People who wear eye make-up want a range of colours in their bag, and a mirror good enough to put them on away from home. We need a hinged pocket eyeshadow palette: nine pressed-powder shades, all in view at once, with a mirror in the lid. It is used with a brush, in the hand or on a table, and the mirror must stay at the angle where the user sets it. Shut, it keeps the powder in. A thumb opens it, but a jostle in the bag doesn't.

We plan 300,000 a year at a mass-market price. The filler presses each shade into its own loose round pan, 26 mm across and 3.5 mm high, on a separate line. A printed label goes on the underside, which must be closed and flat. All visible parts of the case are the same pale blue. The mirror must give a true image and stand wiping with a tissue.

| Need | Target or limit |
|---|---|
| Closed size | at most 130 x 130 x 14 mm |
| Mass, filled | at most 130 g |
| Powder | at least 1.2 g of each shade |
| Mirror | at least 80% of the lid's plan area |
| Lid travel | at least 150°, holding any angle |
| Open on a table | never tips over backwards, full or empty |
| Thumb force to open | 5 to 20 N |
| Gap between the shut rims | at most 0.2 mm |
| Brush force on a shade | 5 N |
| Temperature | −10 to 45 °C |
| Drop, shut, on a hard floor | 1 m, nothing breaks or comes loose |
| Life | 3,000 openings |
| Cost of case, mirror and empty pans | at most €1.50 |

**Design reasoning**

## What loads the case

The brush presses with 5 N, straight down. The lid's own weight turns it about the hinge: with its glass and the film behind it, it comes to about 55 g, 54 mm from the axis, so 0.54 N × 54 mm = 29 N mm. The hinge's friction must beat that. The drop brings 0.126 kg × 9.81 × 1 m = 1.2 J, which tries to tear out whatever is fixed inside. The catch is forced open 3,000 times.

## Nine pans inside 130 mm

A well with 0.3 mm of clearance and 1.2 mm walls takes 28.7 mm. Two rows would need five columns: 5 × 28.7 = 143.5 mm, over the limit even with the cups touching. Three rows of three fit. I set the pitch at 33 mm, which leaves 5.9 mm of flat deck between neighbouring mouths and keeps the brush off the next shade. The case becomes 108.5 mm wide and 114 mm deep, including 5.5 mm for the hinge.

The thickness adds up from below:

| Layer | mm |
|---|---|
| Base floor | 1.3 |
| Cup floor | 1.0 |
| Pan | 3.5 |
| Pan rim to deck | 1.2 |
| Deck to glass | 1.2 |
| Glass with its film | 1.1 |
| Tape | 1.2 |
| Lid top | 1.5 |
| Total | 12.0 |

The cups stand on the base's floor, so the brush's force goes straight through to the table.

## The main choices

| Question | Chosen | Alternative, and why it loses |
|---|---|---|
| Wells | Separate insert in a plain tray | Wells moulded into the base: the underside is either hollow and open, with no face for the label, or solid and far too thick to mould well |
| Pan | Drawn tinned steel, 0.3 mm | Moulded pan with 1 mm walls: about 1.04 cm³, or 1.1 g, under the 1.2 g asked; aluminium of 0.4 mm is so light that the case tips when empty |
| Mirror | 1 mm glass | Acrylic scratches when wiped; 2 mm glass adds 29 g and breaks the mass limit; 1.5 mm adds 14 g, breaks it too and tips the empty case |
| Hinge | Two coiled spring pins | A moulded film hinge holds no angle; solid pins can't follow bores that vary by 0.07 mm |
| Catch | Moulded tab and bead | Magnets add bought pieces and gluing, against the cost aim |
| Lid stop | 180° | A stop near 95° keeps the base flat on the table, but misses the 150° asked |

## A lid that stays put and doesn't tip the case

Each pin is 2 x 16 mm and 2.2 mm across when free. It is pressed into a 2.0 mm bore in the base's ear over about 8.5 mm, and turns in a 2.05 mm bore in the lid's knuckle over about 5.5 mm. The longer, tighter grip keeps it still in the ear. The squeezed coils should give 65 to 110 N mm of friction, or 49 with the thinnest pin. These are estimates to be tested.

Laid back to 180°, the lid pulls with 55 g × 54 mm = 2,970 g mm. The filled base answers with about 70 g × 57 mm = 3,990 g mm, so the centre of gravity stays some 8 mm on the safe side. Empty pans are the harder case. In 0.4 mm aluminium they would leave the base only 46.5 g × 57 mm = 2,650 g mm, and the palette would tip. The pans are therefore of 0.3 mm tinned steel, about 1 g heavier each: 55.5 g × 57 mm = 3,160 g mm. Glass of 1.5 mm would add 14 g to the lid and reverse that. The steel leaves only 6% in hand on estimated masses, so the palette must be weighed, and tried on a table at 180° with its pans empty.

At 180° the lid's rim seats under the ears and its rear apron against the foot of the hinge notch, which shares the load. The lid's rear top edge has a 3 mm radius, because it glides on the table when the lid leans back.

## Fitting glass over the whole lid

The glass is 105.5 x 109 mm and runs back over the knuckles, so it can't drop straight in. Two ledges behind the knuckles carry its rear edge while it slides home at a tilt. The tilt keeps it off the adhesive until it is lowered. The ledges stop 0.2 mm short of the tape's face, so the glass then rests on the tape alone.

ABS grows about 0.08 mm per metre and kelvin more than glass: over 109 mm and 30 K, 0.26 mm. The foam tape yields to that, and the glass has at least 0.35 mm of room on each side.

## A catch made of the case itself

The lid's front wall runs down as a tab 22.5 mm wide, into a thumb recess 40 mm wide and 1.6 mm deep. A barb inside the tab passes a bead on the base with 0.45 mm of overlap. The walls are the spring. A 45° holding ramp lets the thumb cam them apart, at an estimated 11 N. When shut, the tab stays sprung by 0.1 mm and draws the rims together. The hinge holds the rear rims 0.15 mm apart, so that the front always meets first.

## Closing the tray and shutting in the pins

The insert's skirt is welded to the floor by sixteen ridges, each 18 mm long. Each has a section of 0.075 mm², which melts into a film 0.1 mm thick and 0.75 mm wide, 216 mm² in all. The side skirts pass 0.45 mm beyond the pins' outer ends, so the pins can't work out and need no caps.

## Pieces, materials and processes

At this volume, moulds and press tools pay. One ABS in one colour serves all three mouldings: it is tough, springs at the catch and welds to itself.

| Piece | Material | Process | What it asks of the shape |
|---|---|---|---|
| Base | ABS | Injection moulding, two core-pin slides | 1° draft, 1.3 to 1.4 mm walls, gate sunk under the label |
| Insert | ABS | Injection moulding, gate under the middle cup | Hollow underneath, tapered wells |
| Lid | ABS | Injection moulding, core-pin slides and a bar slide behind each knuckle; barb stripped off the core | Rear wall at 3.5°, square knuckle ends |
| Pan (9) | Tinned steel | Blanked, drawn in one stroke, embossed, trimmed | 1.2 mm bottom radius |
| Mirror tape | Double-sided foam | Steel-rule die | Plain outline |
| Mirror | Silvered glass, polyester safety film on its back | Bought, edges seamed | Plain rectangle |
| Hinge pin (2) | Stainless spring steel | Bought, ISO 8751 light duty | Standard size |
| Powder (9) | Pressed powder | Bought, pressed in the pan | – |

## Order of assembly

1. Stick the tape into the lid, slide the glass home and lower it.
2. Bring the knuckles into the base's notch and press in a pin from each side.
3. Lay the lid flat and weld in the insert. The pins must be in first, because the skirt closes their way.
4. Fill the pans separately, then seat each on a dot of hot melt.

## Check against the brief

| Target | Verdict |
|---|---|
| Closed size | Met: 108.5 x 114.1 x 12.2 mm |
| Mass | Not shown: about 126 g as estimated, only 4 g under the limit and without the foam frame: to be weighed |
| Powder | Met: 1.5 cm³, about 1.6 g |
| Keeping the powder in | Missed: loose powder can sift out at the hinge notch and the thumb recess |
| Mirror | Met: 93%; silvered glass gives a true image, and a tissue doesn't scratch it |
| Label, colour | Met: the underside is closed, and flat but for an 8 mm gate dimple under the label; all three mouldings are of one pale blue ABS |
| Travel, holding | Travel met: 180°. Holding to be tested: 49 to 110 N mm estimated against 29 |
| Not tipping | Met when full. With empty pans 3,160 g mm stand against 2,970, only 6% in hand: to be tested |
| Thumb force | Missed at the moulding limits: about 11 N as designed, but about 3 N at the smallest likely overlap, where a jostle in the bag could open it |
| Rim gap | Missed: where the rims meet, 0.15 mm as designed and up to about 0.3 at the moulding limits; across the thumb recess, a slot of about 0.5 mm; at the ears' rounded rear ends, over 2 mm outside |
| Brush | Met with the base flat on a table; in the hand, or with the lid past 97°, to be tested |
| Temperature | Room for the glass met; bond, hinge friction and catch to be tested at both ends of the range |
| Drop, life | To be tested |
| Cost | Not costed; served by the moulded catch, standard pins and a single resin |

Barb and bead can each lie 0.16 mm out of place, so the overlap may run from 0.13 to 0.77 mm. The catch and hinge steel is therefore cut on the safe side and tuned at the first mouldings. In proportion, 5 to 20 N takes about 0.2 to 0.8 mm of overlap. That window is slightly narrower than the spread of 0.64 mm, so the tuning must both centre the overlap and narrow its spread. It must also keep the gap where the rims meet within 0.2 mm.

Some weak spots remain. Where no change or test is named, they stay open until the buyer has answered on them:
- Past about 97° on a table, the case stands on its front edge and the lid's heel. The hinge rises 5.5 mm at 180°.
- A thumb of roughly 43 N in the middle of the shut lid may crack the glass. Splinters can cut, so the mirror is bought with a 0.1 mm polyester safety film over its whole back, which adds about 1.5 g. A press test must still show that the film holds them. What press the glass itself has to survive is for the buyer to say.
- Forced beyond flat, the knuckles' necks begin to yield at an estimated 7 to 8 N at the lid's edge. They must be thickened, unless the buyer finds that force enough.
- Setting the mirror takes two hands.
- Across the hinge notch and the thumb recess the rims don't meet. The lid's apron only covers the rear opening from behind, and in front a slot of about 0.5 mm stays open behind the lid's wall, so loose powder can sift out at both. A soft foam frame in the case's pale blue, on the deck round all nine wells, must close against the glass; its push on the catch has to be worked out. Whether the rims outside it may stay open is a question for the buyer.
- The pans are glued in, so they can't be refilled.

Open points, which all hold up the release:
- the press test of the mirror's film
- the weighing and the tipping test
- the foam frame, not yet in the model that follows, with the buyer's answer on the rims
- the tuning of catch and hinge
- the buyer's answers on the other weak spots
- the costing, and the other tests named in the table

design.py (build123d, millimetres) builds the pieces and their assembly, and ends with product, the parts list, where each made piece names the folder of its shop programs. Its other words: bodies: what moves as one, the first standing still; joins: how the copies of a body hold; joints: a tree, each at 0 in the pose drawn; holds_by: the pair that keeps a setting, or hand, or load; lifted: off the floor for this move; flexible: thin and springy; stops: copies that meet at the end of a range; followers: pushed along until they touch; order: each copy with the way it comes from, and how far; show: about six seconds of the product at work; limbs: a latch, tab or flap that bends as part of its piece; carries: the load of its use; yearly: how many are made in a year; spec: the ratings, loads, sizes and flows of such a product; turn: leaves its place by turning; tolerances: datums, sizes and fits that matter, by piece.

FILE: design.py
"""Nine-pan eyeshadow palette: a moulded compact with a mirror lid, a friction hinge and a snap catch."""
from math import cos, degrees, radians, sin, tan

from build123d import *


# Case
WIDTH, EAR = 108.5, 5.5  # a square body, with two hinge ears behind it
FRONT, REAR = -WIDTH / 2, WIDTH / 2 + EAR
CORNER_R, INNER_R, EDGE_R = 0.8, 0.4, 0.3
DRAFT, SHUT_OFF = 1, 5  # degrees: on walls, and on edges where the parting line steps
LEAN = tan(radians(DRAFT))

# Base
BASE_H, BASE_WALL = 6.5, 1.4
BASE_FLOOR = 1.3
RECESS_W, RECESS_D = 40, 1.6
NOTCH_W = 83.5
DIMPLE_D, DIMPLE_H = 8, 0.4  # in the floor, clears the insert's gate scar
SCAR_Y, SCAR_D, SCAR_H, SCAR_SINK = 15, 1.5, 0.2, 0.3  # the base's own gate scar, sunk under the label

# Pans and cakes
PAN_D, PAN_H = 26, 3.5  # the standard round pan
PAN_T, PAN_R = 0.3, 1.2  # sheet and bottom radius
RING_D, RING_R, RING_H = 14, 4, 0.3  # a ring in the floor stiffens it and keys the cake
CAKE_SINK, CAKE_LIP = 0.2, 0.1
PITCH = 33
WELLS = [(column * PITCH, row * PITCH) for row in (-1, 0, 1) for column in (-1, 0, 1)]
SHADES = {"Sky blue cake": "#2db3e1", "Metallic blue cake": "#50a6d0", "Dark denim cake": "#4d6f94",
          "Turquoise cake": "#7cb4c5", "Opal glitter cake": "#c7d8d8", "Muted denim cake": "#86b2c9",
          "Pastel blue cake": "#c2d9e9", "Icy white cake": "#d6d4d0", "Steel blue cake": "#7997ac"}

# Insert, measured up from the base's floor
DECK_PROUD, SEAM = 0.5, 0.2
DECK_Z = BASE_H + DECK_PROUD - BASE_FLOOR
INSERT_WALL, SKIRT_T = 1.2, 1.3
SKIRT_Z, CUP_FLOOR = 0.1, 1  # the cups stand on the floor, and the skirt is welded down onto it, on a film of melt
RIDGE_W, RIDGE_H, RIDGE_L, RIDGE_PITCH = 0.5, 0.3, 18, 22  # energy directors under the skirt, four a side
WELL_D = PAN_D + 0.3

# Lid, measured up from its rim
LID_H, LID_WALL = 5.5, 1.1
LID_TOP = 1.5
REAR_WALL = 2.5  # it carries the hinge's torque
HEEL_R, COVE_R = 3, 1  # outside and inside the rear top edge, which glides on the table when the lid leans back
REBATE_H, REBATE_R = 0.8, 0.5  # in the rear wall, over the deck's ears
REAR_DRAFT = 3.5  # the lid lies aslant in its mould, whose slides draw out from behind the knuckles under the front wall
REAR_LEAN = tan(radians(REAR_DRAFT))
OPEN = 80
FLAT = 180  # at its stop
MIRROR_W, MIRROR_L = 105.5, 109
MIRROR_T = 1  # the lid is lighter than the base, even with empty pans, so the open palette doesn't tip
FILM_T = 0.1  # on the mirror's back, to hold the splinters if it cracks
TAPE_W, TAPE_T, TAPE_R = 90, 1.2, 3
LEDGE_L, LEDGE_H = 3.5, 1  # behind each knuckle: the glass is slid home on them before it touches the tape
POCKET_H = LID_H - LID_TOP
LEDGE_Y, LEDGE_Z = REAR - REAR_WALL - LEDGE_L, POCKET_H - LEDGE_H
TAPE_Z = POCKET_H - TAPE_T
MIRROR_Z = TAPE_Z - FILM_T - MIRROR_T
MIRROR_Y = (EAR + LID_WALL - REAR_WALL - TAPE_Z * (REAR_LEAN - LEAN)) / 2  # centred in the pocket

# Hinge
KNUCKLE_R, KNUCKLE_L = 2.5, 11
APRON_H, APRON_SLOPE = 5, 10  # it tapers past the bores to a blunt edge
NECK_SLOPE, NECK_R = 40, 1.5  # a gusset from knuckle to rear wall
SIDE_PLAY, EAR_CLEAR = 0.2, 0.3
RIM_GAP = 0.15  # at the hinge, so that the rims always meet at the front first
# Laid flat, the lid's rear edge seats in two ways at once: its rim under the ears, and its apron all along the foot of the notch
AXIS_Y, AXIS_Z = (REAR + WIDTH / 2 - BASE_H * LEAN) / 2, (BASE_H + RIM_GAP) / 2
SHUT = -OPEN - degrees(RIM_GAP / (AXIS_Y - FRONT))
KNUCKLE_X = NOTCH_W / 2 - SIDE_PLAY  # its outer end
PIN_D, PIN_L = 2, 16  # light-duty coiled spring pin, ISO 8751, for holes of 2.0 to 2.1
PIN_FREE, PIN_WALL = 2.2, 0.25
PIN_TIP_D, PIN_TIP_L = 1.9, 0.7
EAR_BORE, EAR_BAND = 2, [0, 0.07]  # the tighter and longer grip holds the pin
KNUCKLE_BORE, KNUCKLE_BAND = 2.05, [-0.03, 0.04]  # the knuckle turns on it with friction
MOUTH_D, LEAD = 2.4, 0.4  # lead-ins
TAIL_D = 1.5  # the knuckle's bore narrows beyond the pin, and stops it
BOSS_R, BOSS_X = 2.3, 51  # round the bore, inside the ear; the insert's skirt drops past its end and shuts the pin in
SKIRT_END = AXIS_Y + 0.3
PIN_X = BOSS_X - PIN_L  # its inner end

# Catch
TAB_W, TAB_L, TAB_R = 22.5, 3.4, 0.5
FLEX_W, TAB_FLEX = 32, 3.8  # so much of the front wall springs out with the tab, by so many degrees
RELIEF_W, RELIEF_D = 21.5, 0.1
BEAD_L, BEAD_R, BEAD_DROP = 6, 0.6, 1.9
BEAD_Y = FRONT + RECESS_D + RELIEF_D
BARB_L, BARB_LAND = 6, 0.15  # inside the tab
BARB_GRIP, RAMP = 0.45, radians(45)  # overlap with the bead; slant of the holding ramp
PRELOAD = 0.1  # the shut tab stays sprung so far, and draws the rims together
RIB_H = 0.25  # it runs out up the wall; the bead lies in the groove between it and the barb
CATCH_PLACE = 0.16  # plus or minus, from the pin bores to the barb and to the bead
BARB_Y = BEAD_Y - BEAD_R + BARB_GRIP  # its crest
BARB_Z = -BEAD_DROP - BEAD_R / sin(RAMP) + (BEAD_Y - BARB_Y + PRELOAD) / tan(RAMP)


def drafted(outline, z0, z1, angle=DRAFT):
    """A prism that has this outline at z0 and narrows toward z1."""
    with BuildPart(mode=Mode.PRIVATE) as prism:
        with BuildSketch(Plane.XY.offset(z0)):
            add(outline)
        extrude(amount=z1 - z0)
        walls = prism.faces() - prism.faces().filter_by(Plane.XY)
        draft(walls, Plane.XY.offset(z0), angle if z1 > z0 else -angle)
    return prism.part


def corners(part):
    """The upright edges of a drafted prism."""
    return part.edges().filter_by(lambda edge: abs(edge.tangent_at().Z) > 0.9)


def plan(inset=0):
    """The outline of the base, with thumb recess and hinge notch, moved in by inset."""
    with BuildSketch(mode=Mode.PRIVATE) as outline:
        with Locations((0, EAR / 2)):
            Rectangle(WIDTH - 2 * inset, WIDTH + EAR - 2 * inset)
        with Locations((0, FRONT)):
            Rectangle(RECESS_W + 2 * inset, 2 * (RECESS_D + inset), mode=Mode.SUBTRACT)
        with Locations((0, REAR)):
            Rectangle(NOTCH_W + 2 * inset, 2 * (EAR + inset), mode=Mode.SUBTRACT)
    return outline.sketch


def disc(diameter):
    with BuildSketch(mode=Mode.PRIVATE) as outline:
        Circle(diameter / 2)
    return outline.sketch


def bores(z, steps):
    """The two pin bores on the hinge's axis; steps are (x, diameter), from the mouth inward."""
    with BuildPart(mode=Mode.PRIVATE) as both:
        with BuildSketch(Plane.XY.offset(z)):
            with Locations((0, AXIS_Y)):
                Polygon((steps[-1][0], 0), (steps[0][0], 0), *[(x, d / 2) for x, d in steps], align=None)
        revolve(axis=Axis((0, AXIS_Y, z), (1, 0, 0)))
        mirror(about=Plane.YZ)
    return both.part


def ear_bores():
    return bores(AXIS_Z, [(WIDTH / 2, MOUTH_D + 2 * (WIDTH / 2 - BOSS_X) * LEAN), (BOSS_X, MOUTH_D), (BOSS_X - LEAD, EAR_BORE), (NOTCH_W / 2, EAR_BORE)])


def knuckle_bores():
    return bores(-AXIS_Z, [(KNUCKLE_X, MOUTH_D), (KNUCKLE_X - LEAD, KNUCKLE_BORE), (PIN_X, KNUCKLE_BORE), (KNUCKLE_X - KNUCKLE_L, TAIL_D)])


def base_blank():
    """The outside of the base, still solid."""
    with BuildPart(mode=Mode.PRIVATE) as blank:
        add(drafted(plan(), BASE_H, 0))
        fillet(corners(blank).group_by(lambda edge: round(abs(edge.center().X)))[-1], CORNER_R)
        fillet(corners(blank).filter_by_position(Axis.X, -NOTCH_W / 2 - 1, NOTCH_W / 2 + 1), INNER_R)
        fillet(blank.edges().group_by(Axis.Z)[0], EDGE_R)
        # The ears are rounded above and below, so that the lid's rim swings round them
        with BuildSketch(Plane.YZ):
            with Locations((AXIS_Y - EAR_CLEAR, BASE_H / 2)):
                Rectangle(EAR, 2 * BASE_H, align=(Align.MIN, Align.CENTER))
                Circle(BASE_H / 2, mode=Mode.SUBTRACT)
        extrude(amount=WIDTH, both=True, mode=Mode.SUBTRACT)
    return blank.part


def base_pocket():
    # A boss across each ear carries the pin, and leaves a slot along the side wall for the insert's skirt
    with BuildPart(mode=Mode.PRIVATE) as bosses:
        with BuildSketch(Plane.YZ):
            with Locations((AXIS_Y, AXIS_Z)):
                Circle(BOSS_R)
                Polygon((-BOSS_R, 0), (-BOSS_R - AXIS_Z * LEAN, -AXIS_Z), (EAR, -AXIS_Z), (EAR, BOSS_R), (0, BOSS_R), align=None)
        extrude(amount=WIDTH / 2)
        with BuildSketch(mode=Mode.PRIVATE) as slot:
            with Locations((BOSS_X, SKIRT_END + SEAM)):
                RectangleRounded(EAR, 2 * EAR, INNER_R, align=(Align.MIN, Align.MAX))
        add(drafted(slot.sketch, AXIS_Z + BOSS_R, 0), mode=Mode.SUBTRACT)
        mirror(about=Plane.YZ)
    with BuildPart(mode=Mode.PRIVATE) as pocket:
        add(drafted(plan(BASE_WALL), BASE_H, BASE_FLOOR))
        fillet(corners(pocket), INNER_R)
        add(bosses.part, mode=Mode.SUBTRACT)
        fillet(pocket.edges().group_by(Axis.Z)[0], EDGE_R)
        add(drafted(disc(DIMPLE_D), BASE_FLOOR, BASE_FLOOR - DIMPLE_H, 60))
    return pocket.part


def relief():
    """The shallow panel in the thumb recess, with the catch bead at its foot."""
    with BuildSketch(Plane.XZ.offset(-BEAD_Y), mode=Mode.PRIVATE) as panel:
        with Locations((0, BASE_H)):
            Trapezoid(RELIEF_W, BEAD_DROP, 90 - SHUT_OFF, rotation=180, align=(Align.CENTER, Align.MIN))
    return panel.sketch


def make_base():
    with BuildPart() as base:
        add(base_blank())
        add(base_pocket(), mode=Mode.SUBTRACT)
        extrude(relief(), RECESS_D, mode=Mode.SUBTRACT)
        with BuildSketch(Plane.XY.offset(BASE_H - BEAD_DROP)):
            with Locations((0, BEAD_Y)):
                SlotOverall(BEAD_L, 2 * BEAD_R)
            split(bisect_by=Plane.XZ.offset(-BEAD_Y))
        revolve(axis=Axis((0, BEAD_Y, BASE_H - BEAD_DROP), (1, 0, 0)))
        add(ear_bores(), mode=Mode.SUBTRACT)
        with Locations((0, SCAR_Y)):
            add(drafted(disc(DIMPLE_D), 0, SCAR_SINK, 60), mode=Mode.SUBTRACT)
            add(drafted(disc(SCAR_D), SCAR_SINK, SCAR_SINK - SCAR_H))
    return base.part


def ridges():
    """The insert's energy directors as moulded. The weld melts off their tips until the cups stand on the floor."""
    middle = WIDTH / 2 - BASE_WALL - SEAM - SKIRT_T / 2
    with BuildPart(mode=Mode.PRIVATE) as ridge:
        with BuildSketch(Plane.XZ):
            with Locations((middle, SKIRT_Z)):
                Polygon((-RIDGE_W / 2, 0), (0, -RIDGE_H), (RIDGE_W / 2, 0), align=None)
        extrude(amount=RIDGE_L / 2, both=True)
    with BuildPart(mode=Mode.PRIVATE) as ring:
        with PolarLocations(0, 4), GridLocations(0, 3 * RIDGE_PITCH, 1, 2):
            add(ridge.part)
        # At the front, the middle pair steps in with the thumb recess
        with Locations(*PolarLocations(0, 3, angular_range=270), Pos(0, RECESS_D) * Rot(0, 0, -90)), GridLocations(0, RIDGE_PITCH, 1, 2):
            add(ridge.part)
    return ring.part


def make_insert():
    inset, under_z = BASE_WALL + SEAM, DECK_Z - INSERT_WALL
    # The room between skirt and cups
    with BuildPart(mode=Mode.PRIVATE) as hollow:
        add(drafted(plan(inset + SKIRT_T), under_z, 0, -DRAFT))
        fillet(corners(hollow), INNER_R)
        with Locations(WELLS):
            add(drafted(disc(WELL_D + 2 * INSERT_WALL), under_z, 0), mode=Mode.SUBTRACT)
        fillet(hollow.edges().group_by(Axis.Z)[-1], EDGE_R)
    with BuildPart(mode=Mode.PRIVATE) as well:
        add(drafted(disc(WELL_D), CUP_FLOOR, DECK_Z, -DRAFT))
        fillet(well.edges().sort_by(Axis.Z)[0], INNER_R)
    with BuildPart() as insert:
        add(drafted(plan(inset), DECK_Z, SKIRT_Z))
        fillet(corners(insert), INNER_R)
        fillet(insert.edges().group_by(Axis.Z)[-1], EDGE_R)
        with Locations(WELLS):
            add(drafted(disc(WELL_D + 2 * INSERT_WALL), under_z, 0))
            add(well.part, mode=Mode.SUBTRACT)
        add(hollow.part, mode=Mode.SUBTRACT)
        fillet([mouth.edge() for mouth in insert.faces().sort_by(Axis.Z)[-1].inner_wires()], EDGE_R)
        # In the ears only the side skirts run on, past the ends of the pins
        with BuildSketch(Plane.XY.offset(under_z)):
            with Locations((0, WIDTH / 2 - SEAM)):
                Rectangle(WIDTH - 2 * (inset + INSERT_WALL), EAR, align=(Align.CENTER, Align.MIN))
            with Locations((0, SKIRT_END)):
                Rectangle(WIDTH, EAR, align=(Align.CENTER, Align.MIN))
        extrude(amount=-DECK_Z, mode=Mode.SUBTRACT)
        add(ridges())
        split(bisect_by=Plane.XY)  # as welded
    return insert.part


def lid_form(wall, rear_wall, height, corner_r, heel_r):
    """The outside of the lid, still solid, or (less its walls) its pocket."""
    with BuildSketch(mode=Mode.PRIVATE) as outline:
        with Locations((0, FRONT + wall)):
            Rectangle(WIDTH - 2 * wall, WIDTH + EAR - wall - rear_wall, align=(Align.CENTER, Align.MIN))
    with BuildPart(mode=Mode.PRIVATE) as form:
        add(drafted(outline.sketch, 0, height))
        draft(form.faces().sort_by(Axis.Y)[-1], Plane.XY, REAR_DRAFT)
        fillet(corners(form).group_by(Axis.Y)[0], corner_r)
        fillet(form.edges().group_by(Axis.Z)[-1].sort_by(Axis.Y)[-1], heel_r)
        fillet(form.edges().group_by(Axis.Z)[-1].sort_by(Axis.Y)[0], EDGE_R)  # it runs on along the sides and over the heel
    return form.part


def lid_pocket():
    with BuildPart(mode=Mode.PRIVATE) as rebates:
        add(lid_form(LID_WALL, LID_WALL, REBATE_H, INNER_R, REBATE_R))
        with BuildSketch(mode=Mode.PRIVATE) as hinge:
            Rectangle(NOTCH_W + BASE_WALL, 3 * WIDTH)
        add(drafted(hinge.sketch, 0, LID_H, -45), mode=Mode.SUBTRACT)
    with BuildPart(mode=Mode.PRIVATE) as pocket:
        add(lid_form(LID_WALL, REAR_WALL, POCKET_H, INNER_R, COVE_R))
        add(rebates.part)
    return pocket.part


def tab_outline():
    """The tab and a strip of the wall above it, on the lid's front face."""
    with BuildSketch(Plane((0, FRONT, 0), x_dir=(1, 0, 0), z_dir=(0, -1, LEAN)), mode=Mode.PRIVATE) as outline:
        Rectangle(RECESS_W, LID_WALL, align=(Align.CENTER, Align.MIN))
        Trapezoid(TAB_W, TAB_L, 90 - SHUT_OFF, rotation=180, align=(Align.CENTER, Align.MIN))
        fillet(outline.vertices().filter_by_position(Axis.X, -TAB_W / 2 - TAB_R, TAB_W / 2 + TAB_R), TAB_R)
    return outline.sketch


def make_lid():
    inner_rear, slope = REAR - REAR_WALL, radians(NECK_SLOPE)
    apron_y = inner_rear + APRON_H * tan(radians(APRON_SLOPE))
    # The rear wall runs on down as an apron that hides the notch, with a knuckle at each end; their ends are square thrust faces
    with BuildPart(mode=Mode.PRIVATE) as apron:
        neck_y, neck_z = AXIS_Y - KNUCKLE_R * sin(slope), KNUCKLE_R * cos(slope) - AXIS_Z
        root_z = neck_z + (inner_rear - neck_y) * tan(slope)
        root, nook = [(inner_rear - z * REAR_LEAN, z) for z in (root_z, LEDGE_Z)]
        with BuildSketch(Plane.YZ) as knuckle:
            with BuildLine():
                Polyline((AXIS_Y + KNUCKLE_R, -AXIS_Z), (REAR, 0), (inner_rear, POCKET_H), (LEDGE_Y - LEDGE_H * REAR_LEAN, POCKET_H),
                         (LEDGE_Y, LEDGE_Z), nook, root, (neck_y, neck_z))
                ThreePointArc((neck_y, neck_z), (AXIS_Y, -AXIS_Z - KNUCKLE_R), (AXIS_Y + KNUCKLE_R, -AXIS_Z))
            make_face()
            fillet(knuckle.vertices().sort_by_distance(root)[0], NECK_R)
            fillet(knuckle.vertices().sort_by_distance(nook)[0], INNER_R)
        extrude(amount=KNUCKLE_X, both=True)
        with BuildSketch(Plane.YZ):
            Polygon((0, LID_H), (0, -BASE_H), (REAR, -BASE_H), (REAR, -APRON_H), (apron_y, -APRON_H), (inner_rear, 0), (inner_rear, LID_H), align=None)
        extrude(amount=KNUCKLE_X - KNUCKLE_L, both=True, mode=Mode.SUBTRACT)
    with BuildPart() as lid:
        add(lid_form(0, 0, LID_H, CORNER_R, HEEL_R))
        add(lid_pocket(), mode=Mode.SUBTRACT)
        add(apron.part)
        # A blend leads the stop's load from each knuckle into the rim
        with BuildSketch(Plane.XZ.offset(-inner_rear)):
            Rectangle(2 * (KNUCKLE_X + INNER_R), INNER_R, align=(Align.CENTER, Align.MAX))
            Rectangle(2 * KNUCKLE_X, 2 * INNER_R, mode=Mode.SUBTRACT)
            with Locations([(side * (KNUCKLE_X + INNER_R), -INNER_R) for side in (-1, 1)]):
                Circle(INNER_R, mode=Mode.SUBTRACT)
        extrude(amount=REAR_WALL - EDGE_R, dir=(0, 1, 0))
        add(knuckle_bores(), mode=Mode.SUBTRACT)
        extrude(tab_outline(), LID_WALL, dir=(0, 1, 0))
        # The barb's holding ramp presses on the bead when the lid is shut; its lead-in runs to the tab's tip
        root_y, tip_z = FRONT + LID_WALL - TAB_L * LEAN, -TAB_L * cos(radians(DRAFT))
        with BuildSketch(Plane.YZ):
            Polygon((root_y, tip_z), (BARB_Y, BARB_Z - BARB_LAND), (BARB_Y, BARB_Z), (root_y, BARB_Z + (BARB_Y - root_y) / tan(RAMP)), align=None)
            Polygon((root_y, BEAD_R - BEAD_DROP), (FRONT + LID_WALL + RIB_H, BEAD_R - BEAD_DROP + RIB_H), (root_y, LID_H), align=None)
        extrude(amount=BARB_L / 2, both=True)
    return lid.part


def pan_form(inset, height):
    """All that lies inside the pan's outer skin, moved in by inset, up to height."""
    with BuildPart(mode=Mode.PRIVATE) as form:
        with BuildSketch(Plane.XZ) as section:
            with Locations((0, inset)):
                Rectangle(PAN_D / 2 - inset, height - inset, align=Align.MIN)
            with Locations((RING_D / 2, RING_H - RING_R)):
                Circle(RING_R + inset, mode=Mode.SUBTRACT)
            fillet(section.vertices().group_by(Axis.Y)[0].sort_by(Axis.X)[1:], PAN_R - inset)
        revolve(axis=Axis.Z)
    return form.part


def make_pan():
    with BuildPart() as pan:
        add(pan_form(0, PAN_H))
        add(pan_form(PAN_T, PAN_H), mode=Mode.SUBTRACT)
    return pan.part


def make_cake():
    lip_r = PAN_D / 2 - PAN_T - CAKE_LIP
    with BuildPart() as cake:
        add(pan_form(PAN_T, PAN_H))
        with Locations((0, 0, PAN_H - CAKE_SINK / 2)):
            Cone(lip_r - CAKE_SINK, lip_r, CAKE_SINK, mode=Mode.SUBTRACT)
    return cake.part


def make_mirror():
    with BuildPart() as glass:
        Box(MIRROR_W, MIRROR_L, MIRROR_T + FILM_T, align=(Align.CENTER, Align.CENTER, Align.MIN))
    return glass.part


def make_mirror_tape():
    with BuildPart() as tape:
        with BuildSketch():
            RectangleRounded(TAPE_W, TAPE_W, TAPE_R)
        extrude(amount=TAPE_T)
    return tape.part


def make_hinge_pin():
    outer, tip, inner = PIN_FREE / 2, PIN_TIP_D / 2, PIN_FREE / 2 - PIN_WALL
    with BuildPart() as pin:
        with BuildSketch(Plane.XZ):
            Polygon((inner, 0), (tip, 0), (outer, PIN_TIP_L), (outer, PIN_L - PIN_TIP_L), (tip, PIN_L), (inner, PIN_L), align=None)
        revolve(axis=Axis.Z)
    return pin.part


LID_TURN = Rot(-OPEN, 0, 0)
LID_PLACE = Pos(0, AXIS_Y, AXIS_Z) * LID_TURN * Pos(0, -AXIS_Y, AXIS_Z)
PAN_PLACES = [Pos(x, y, BASE_FLOOR + CUP_FLOOR) for x, y in WELLS]

if __name__ == "__main__":
    pan, cake, pin = make_pan(), make_cake(), make_hinge_pin()
    assembly = Compound(children=[
        Location() * make_base(),  # Base-1
        Pos(0, 0, BASE_FLOOR) * make_insert(),  # Insert-1
        LID_PLACE * make_lid(),  # Lid-1
        LID_PLACE * Pos(0, MIRROR_Y, TAPE_Z) * make_mirror_tape(),  # Mirror tape-1
        LID_PLACE * Pos(0, MIRROR_Y, MIRROR_Z) * make_mirror(),  # Mirror-1
        *[Pos(side * PIN_X, AXIS_Y, AXIS_Z) * Rot(0, side * 90, 0) * pin for side in (-1, 1)],  # Hinge pin
        *[place * pan for place in PAN_PLACES],  # Pan
        PAN_PLACES[0] * cake,  # Sky blue cake-1
        PAN_PLACES[1] * cake,  # Metallic blue cake-1
        PAN_PLACES[2] * cake,  # Dark denim cake-1
        PAN_PLACES[3] * cake,  # Turquoise cake-1
        PAN_PLACES[4] * cake,  # Opal glitter cake-1
        PAN_PLACES[5] * cake,  # Muted denim cake-1
        PAN_PLACES[6] * cake,  # Pastel blue cake-1
        PAN_PLACES[7] * cake,  # Icy white cake-1
        PAN_PLACES[8] * cake,  # Steel blue cake-1
    ])


def on_lid(x, y, z):
    """A point of the lid, as it stands open."""
    return list((LID_PLACE * Pos(x, y, z)).position)


def lid_way(x, y, z):
    """A direction of the lid, as it stands open."""
    return list((LID_TURN * Pos(x, y, z)).position)


CASE = {"material": "ABS", "finish": "#b0cde3 plastic"}
FILLED = [(f"Pan-{n}", f"{shade}-1") for n, shade in enumerate(SHADES, 1)]

product = {
    "name": "Nine-pan eyeshadow palette",
    "yearly": 300000,

    "pieces": {
        "Base": {"folder": "base", **CASE},
        "Insert": {"folder": "insert", **CASE},
        "Lid": {"folder": "lid", **CASE},
        "Pan": {"folder": "pan", "material": "tinned steel", "finish": "stainless steel"},
        "Mirror tape": {"folder": "mirror_tape", "material": "foam", "finish": "white foam"},  # with adhesive on both faces
        "Mirror": {"bought": f"silvered glass mirror {MIRROR_W} x {MIRROR_L} x {MIRROR_T}, edges seamed, with a {FILM_T} polyester safety film over its back", "material": "glass", "finish": "chrome", "grams": 30.3},
        "Hinge pin": {"bought": f"light-duty coiled spring pin ISO 8751 {PIN_D} x {PIN_L}", "material": "stainless spring steel 301", "finish": "stainless steel", "flexible": True},
        **{shade: {"bought": f"pressed eyeshadow powder, {shade.lower()}", "material": "pressed powder", "finish": f"{colour} paint", "grams": 1.6}
           for shade, colour in SHADES.items()},
    },
    "bodies": {"base": ["Base-1"], "lid": ["Lid-1", "Mirror tape-1", "Mirror-1"]},
    "joins": [
        ["Insert-1", "Base-1", "weld"],  # ultrasonic; the horn bears on the deck over the skirt
        ["Hinge pin-1", "Base-1", "press"],
        ["Hinge pin-2", "Base-1", "press"],
        ["Mirror tape-1", "Lid-1", "glue"],  # by the tape's own adhesive, on both faces
        ["Mirror-1", "Mirror tape-1", "glue"],
        *[[pan, "Insert-1", "glue"] for pan, _ in FILLED],  # a dot of hot melt
        *[[cake, pan, "press"] for pan, cake in FILLED],
    ],
    # It is opened in the hand. Set down with the lid past 97 degrees, it stands on the base's front edge and the lid's heel
    "joints": [{"name": "lid", "type": "hinge", "on": "base", "moves": "lid", "at": [0, AXIS_Y, AXIS_Z], "axis": [-1, 0, 0],
                "range": [SHUT, FLAT - OPEN], "holds_by": ["Hinge pin-1", "Lid-1"], "lifted": True}],
    "stops": [{"joint": "lid", "at": SHUT, "between": ["Lid-1", "Base-1"]},
              {"joint": "lid", "at": FLAT - OPEN, "between": ["Lid-1", "Base-1"]}],
    "limbs": [{"name": "catch", "of": "Lid-1", "box": [[-FLEX_W / 2, FRONT - 1, -TAB_L - 1], [FLEX_W / 2, BEAD_Y, POCKET_H - EDGE_R]],
               "at": on_lid(0, FRONT + LID_WALL / 2, LID_H - LID_TOP / 2), "axis": [-1, 0, 0], "range": [0, TAB_FLEX]}],
    "followers": [{"joint": "catch", "between": ["catch", "Base-1"], "toward": -1}],
    "order": [
        # With the lid on its back in a nest, the glass is slid home under the knuckles and lowered onto the tape
        {"group": "glazed lid", "steps": [
            {"put": ["Lid-1"]},
            {"put": ["Mirror tape-1"], "from": lid_way(0, 0, -1), "travel": 6},
            {"put": ["Mirror-1"], "turn": {"at": on_lid(0, MIRROR_Y + MIRROR_L / 2, TAPE_Z), "axis": [1, 0, 0], "angle": 6},
             "from": lid_way(0, -1, -0.1), "travel": 20}]},
        {"put": ["Base-1"]},
        {"put": ["@glazed lid"], "from": [0, 1, 0], "travel": 20},
        {"put": ["Hinge pin-1"], "from": [-1, 0, 0], "travel": WIDTH / 2 - PIN_X},
        {"put": ["Hinge pin-2"], "from": [1, 0, 0], "travel": WIDTH / 2 - PIN_X},
        {"put": ["Insert-1"], "from": [0, 0, 1], "travel": 7},  # the lid is laid flat for the horn
        *[step for pan, cake in FILLED for step in (
            {"group": f"filled {pan}", "steps": [{"put": [pan]}, {"put": [cake], "from": [0, 0, 1], "travel": 5}]},
            {"put": [f"@filled {pan}"], "from": [0, 0, 1], "travel": 10})],
    ],
    "show": [{"move": {"lid": SHUT + 4}, "seconds": 1.5}, {"move": {"lid": SHUT}, "seconds": 1},
             {"move": {"lid": 15}, "seconds": 2.5}, {"move": {"lid": 0}, "seconds": 1}],
    "carries": [{"on": ["Opal glitter cake-1"], "newtons": 5}],  # a brush
    "tolerances": {
        name: {"datums": [[WIDTH / 2 - LID_WALL / 2, 0, rim_z], [x, AXIS_Y + d / 2, z]],
               "features": [{"at": catch, "place": CATCH_PLACE}, *[{"at": [side * x, AXIS_Y, z], "d": d, "size": band} for side in (-1, 1)]]}
        for name, rim_z, x, z, d, band, catch in (
            ("Base", BASE_H, (NOTCH_W / 2 + BOSS_X) / 2, AXIS_Z, EAR_BORE, EAR_BAND, [0, BEAD_Y, BASE_H - BEAD_R]),
            ("Lid", 0, (KNUCKLE_X + PIN_X) / 2, -AXIS_Z, KNUCKLE_BORE, KNUCKLE_BAND, [0, BARB_Y, BARB_Z - BARB_LAND / 2]))},
    "spec": {"size": [WIDTH, None, None], "grams": 126, "drop_mm": 1000},
}
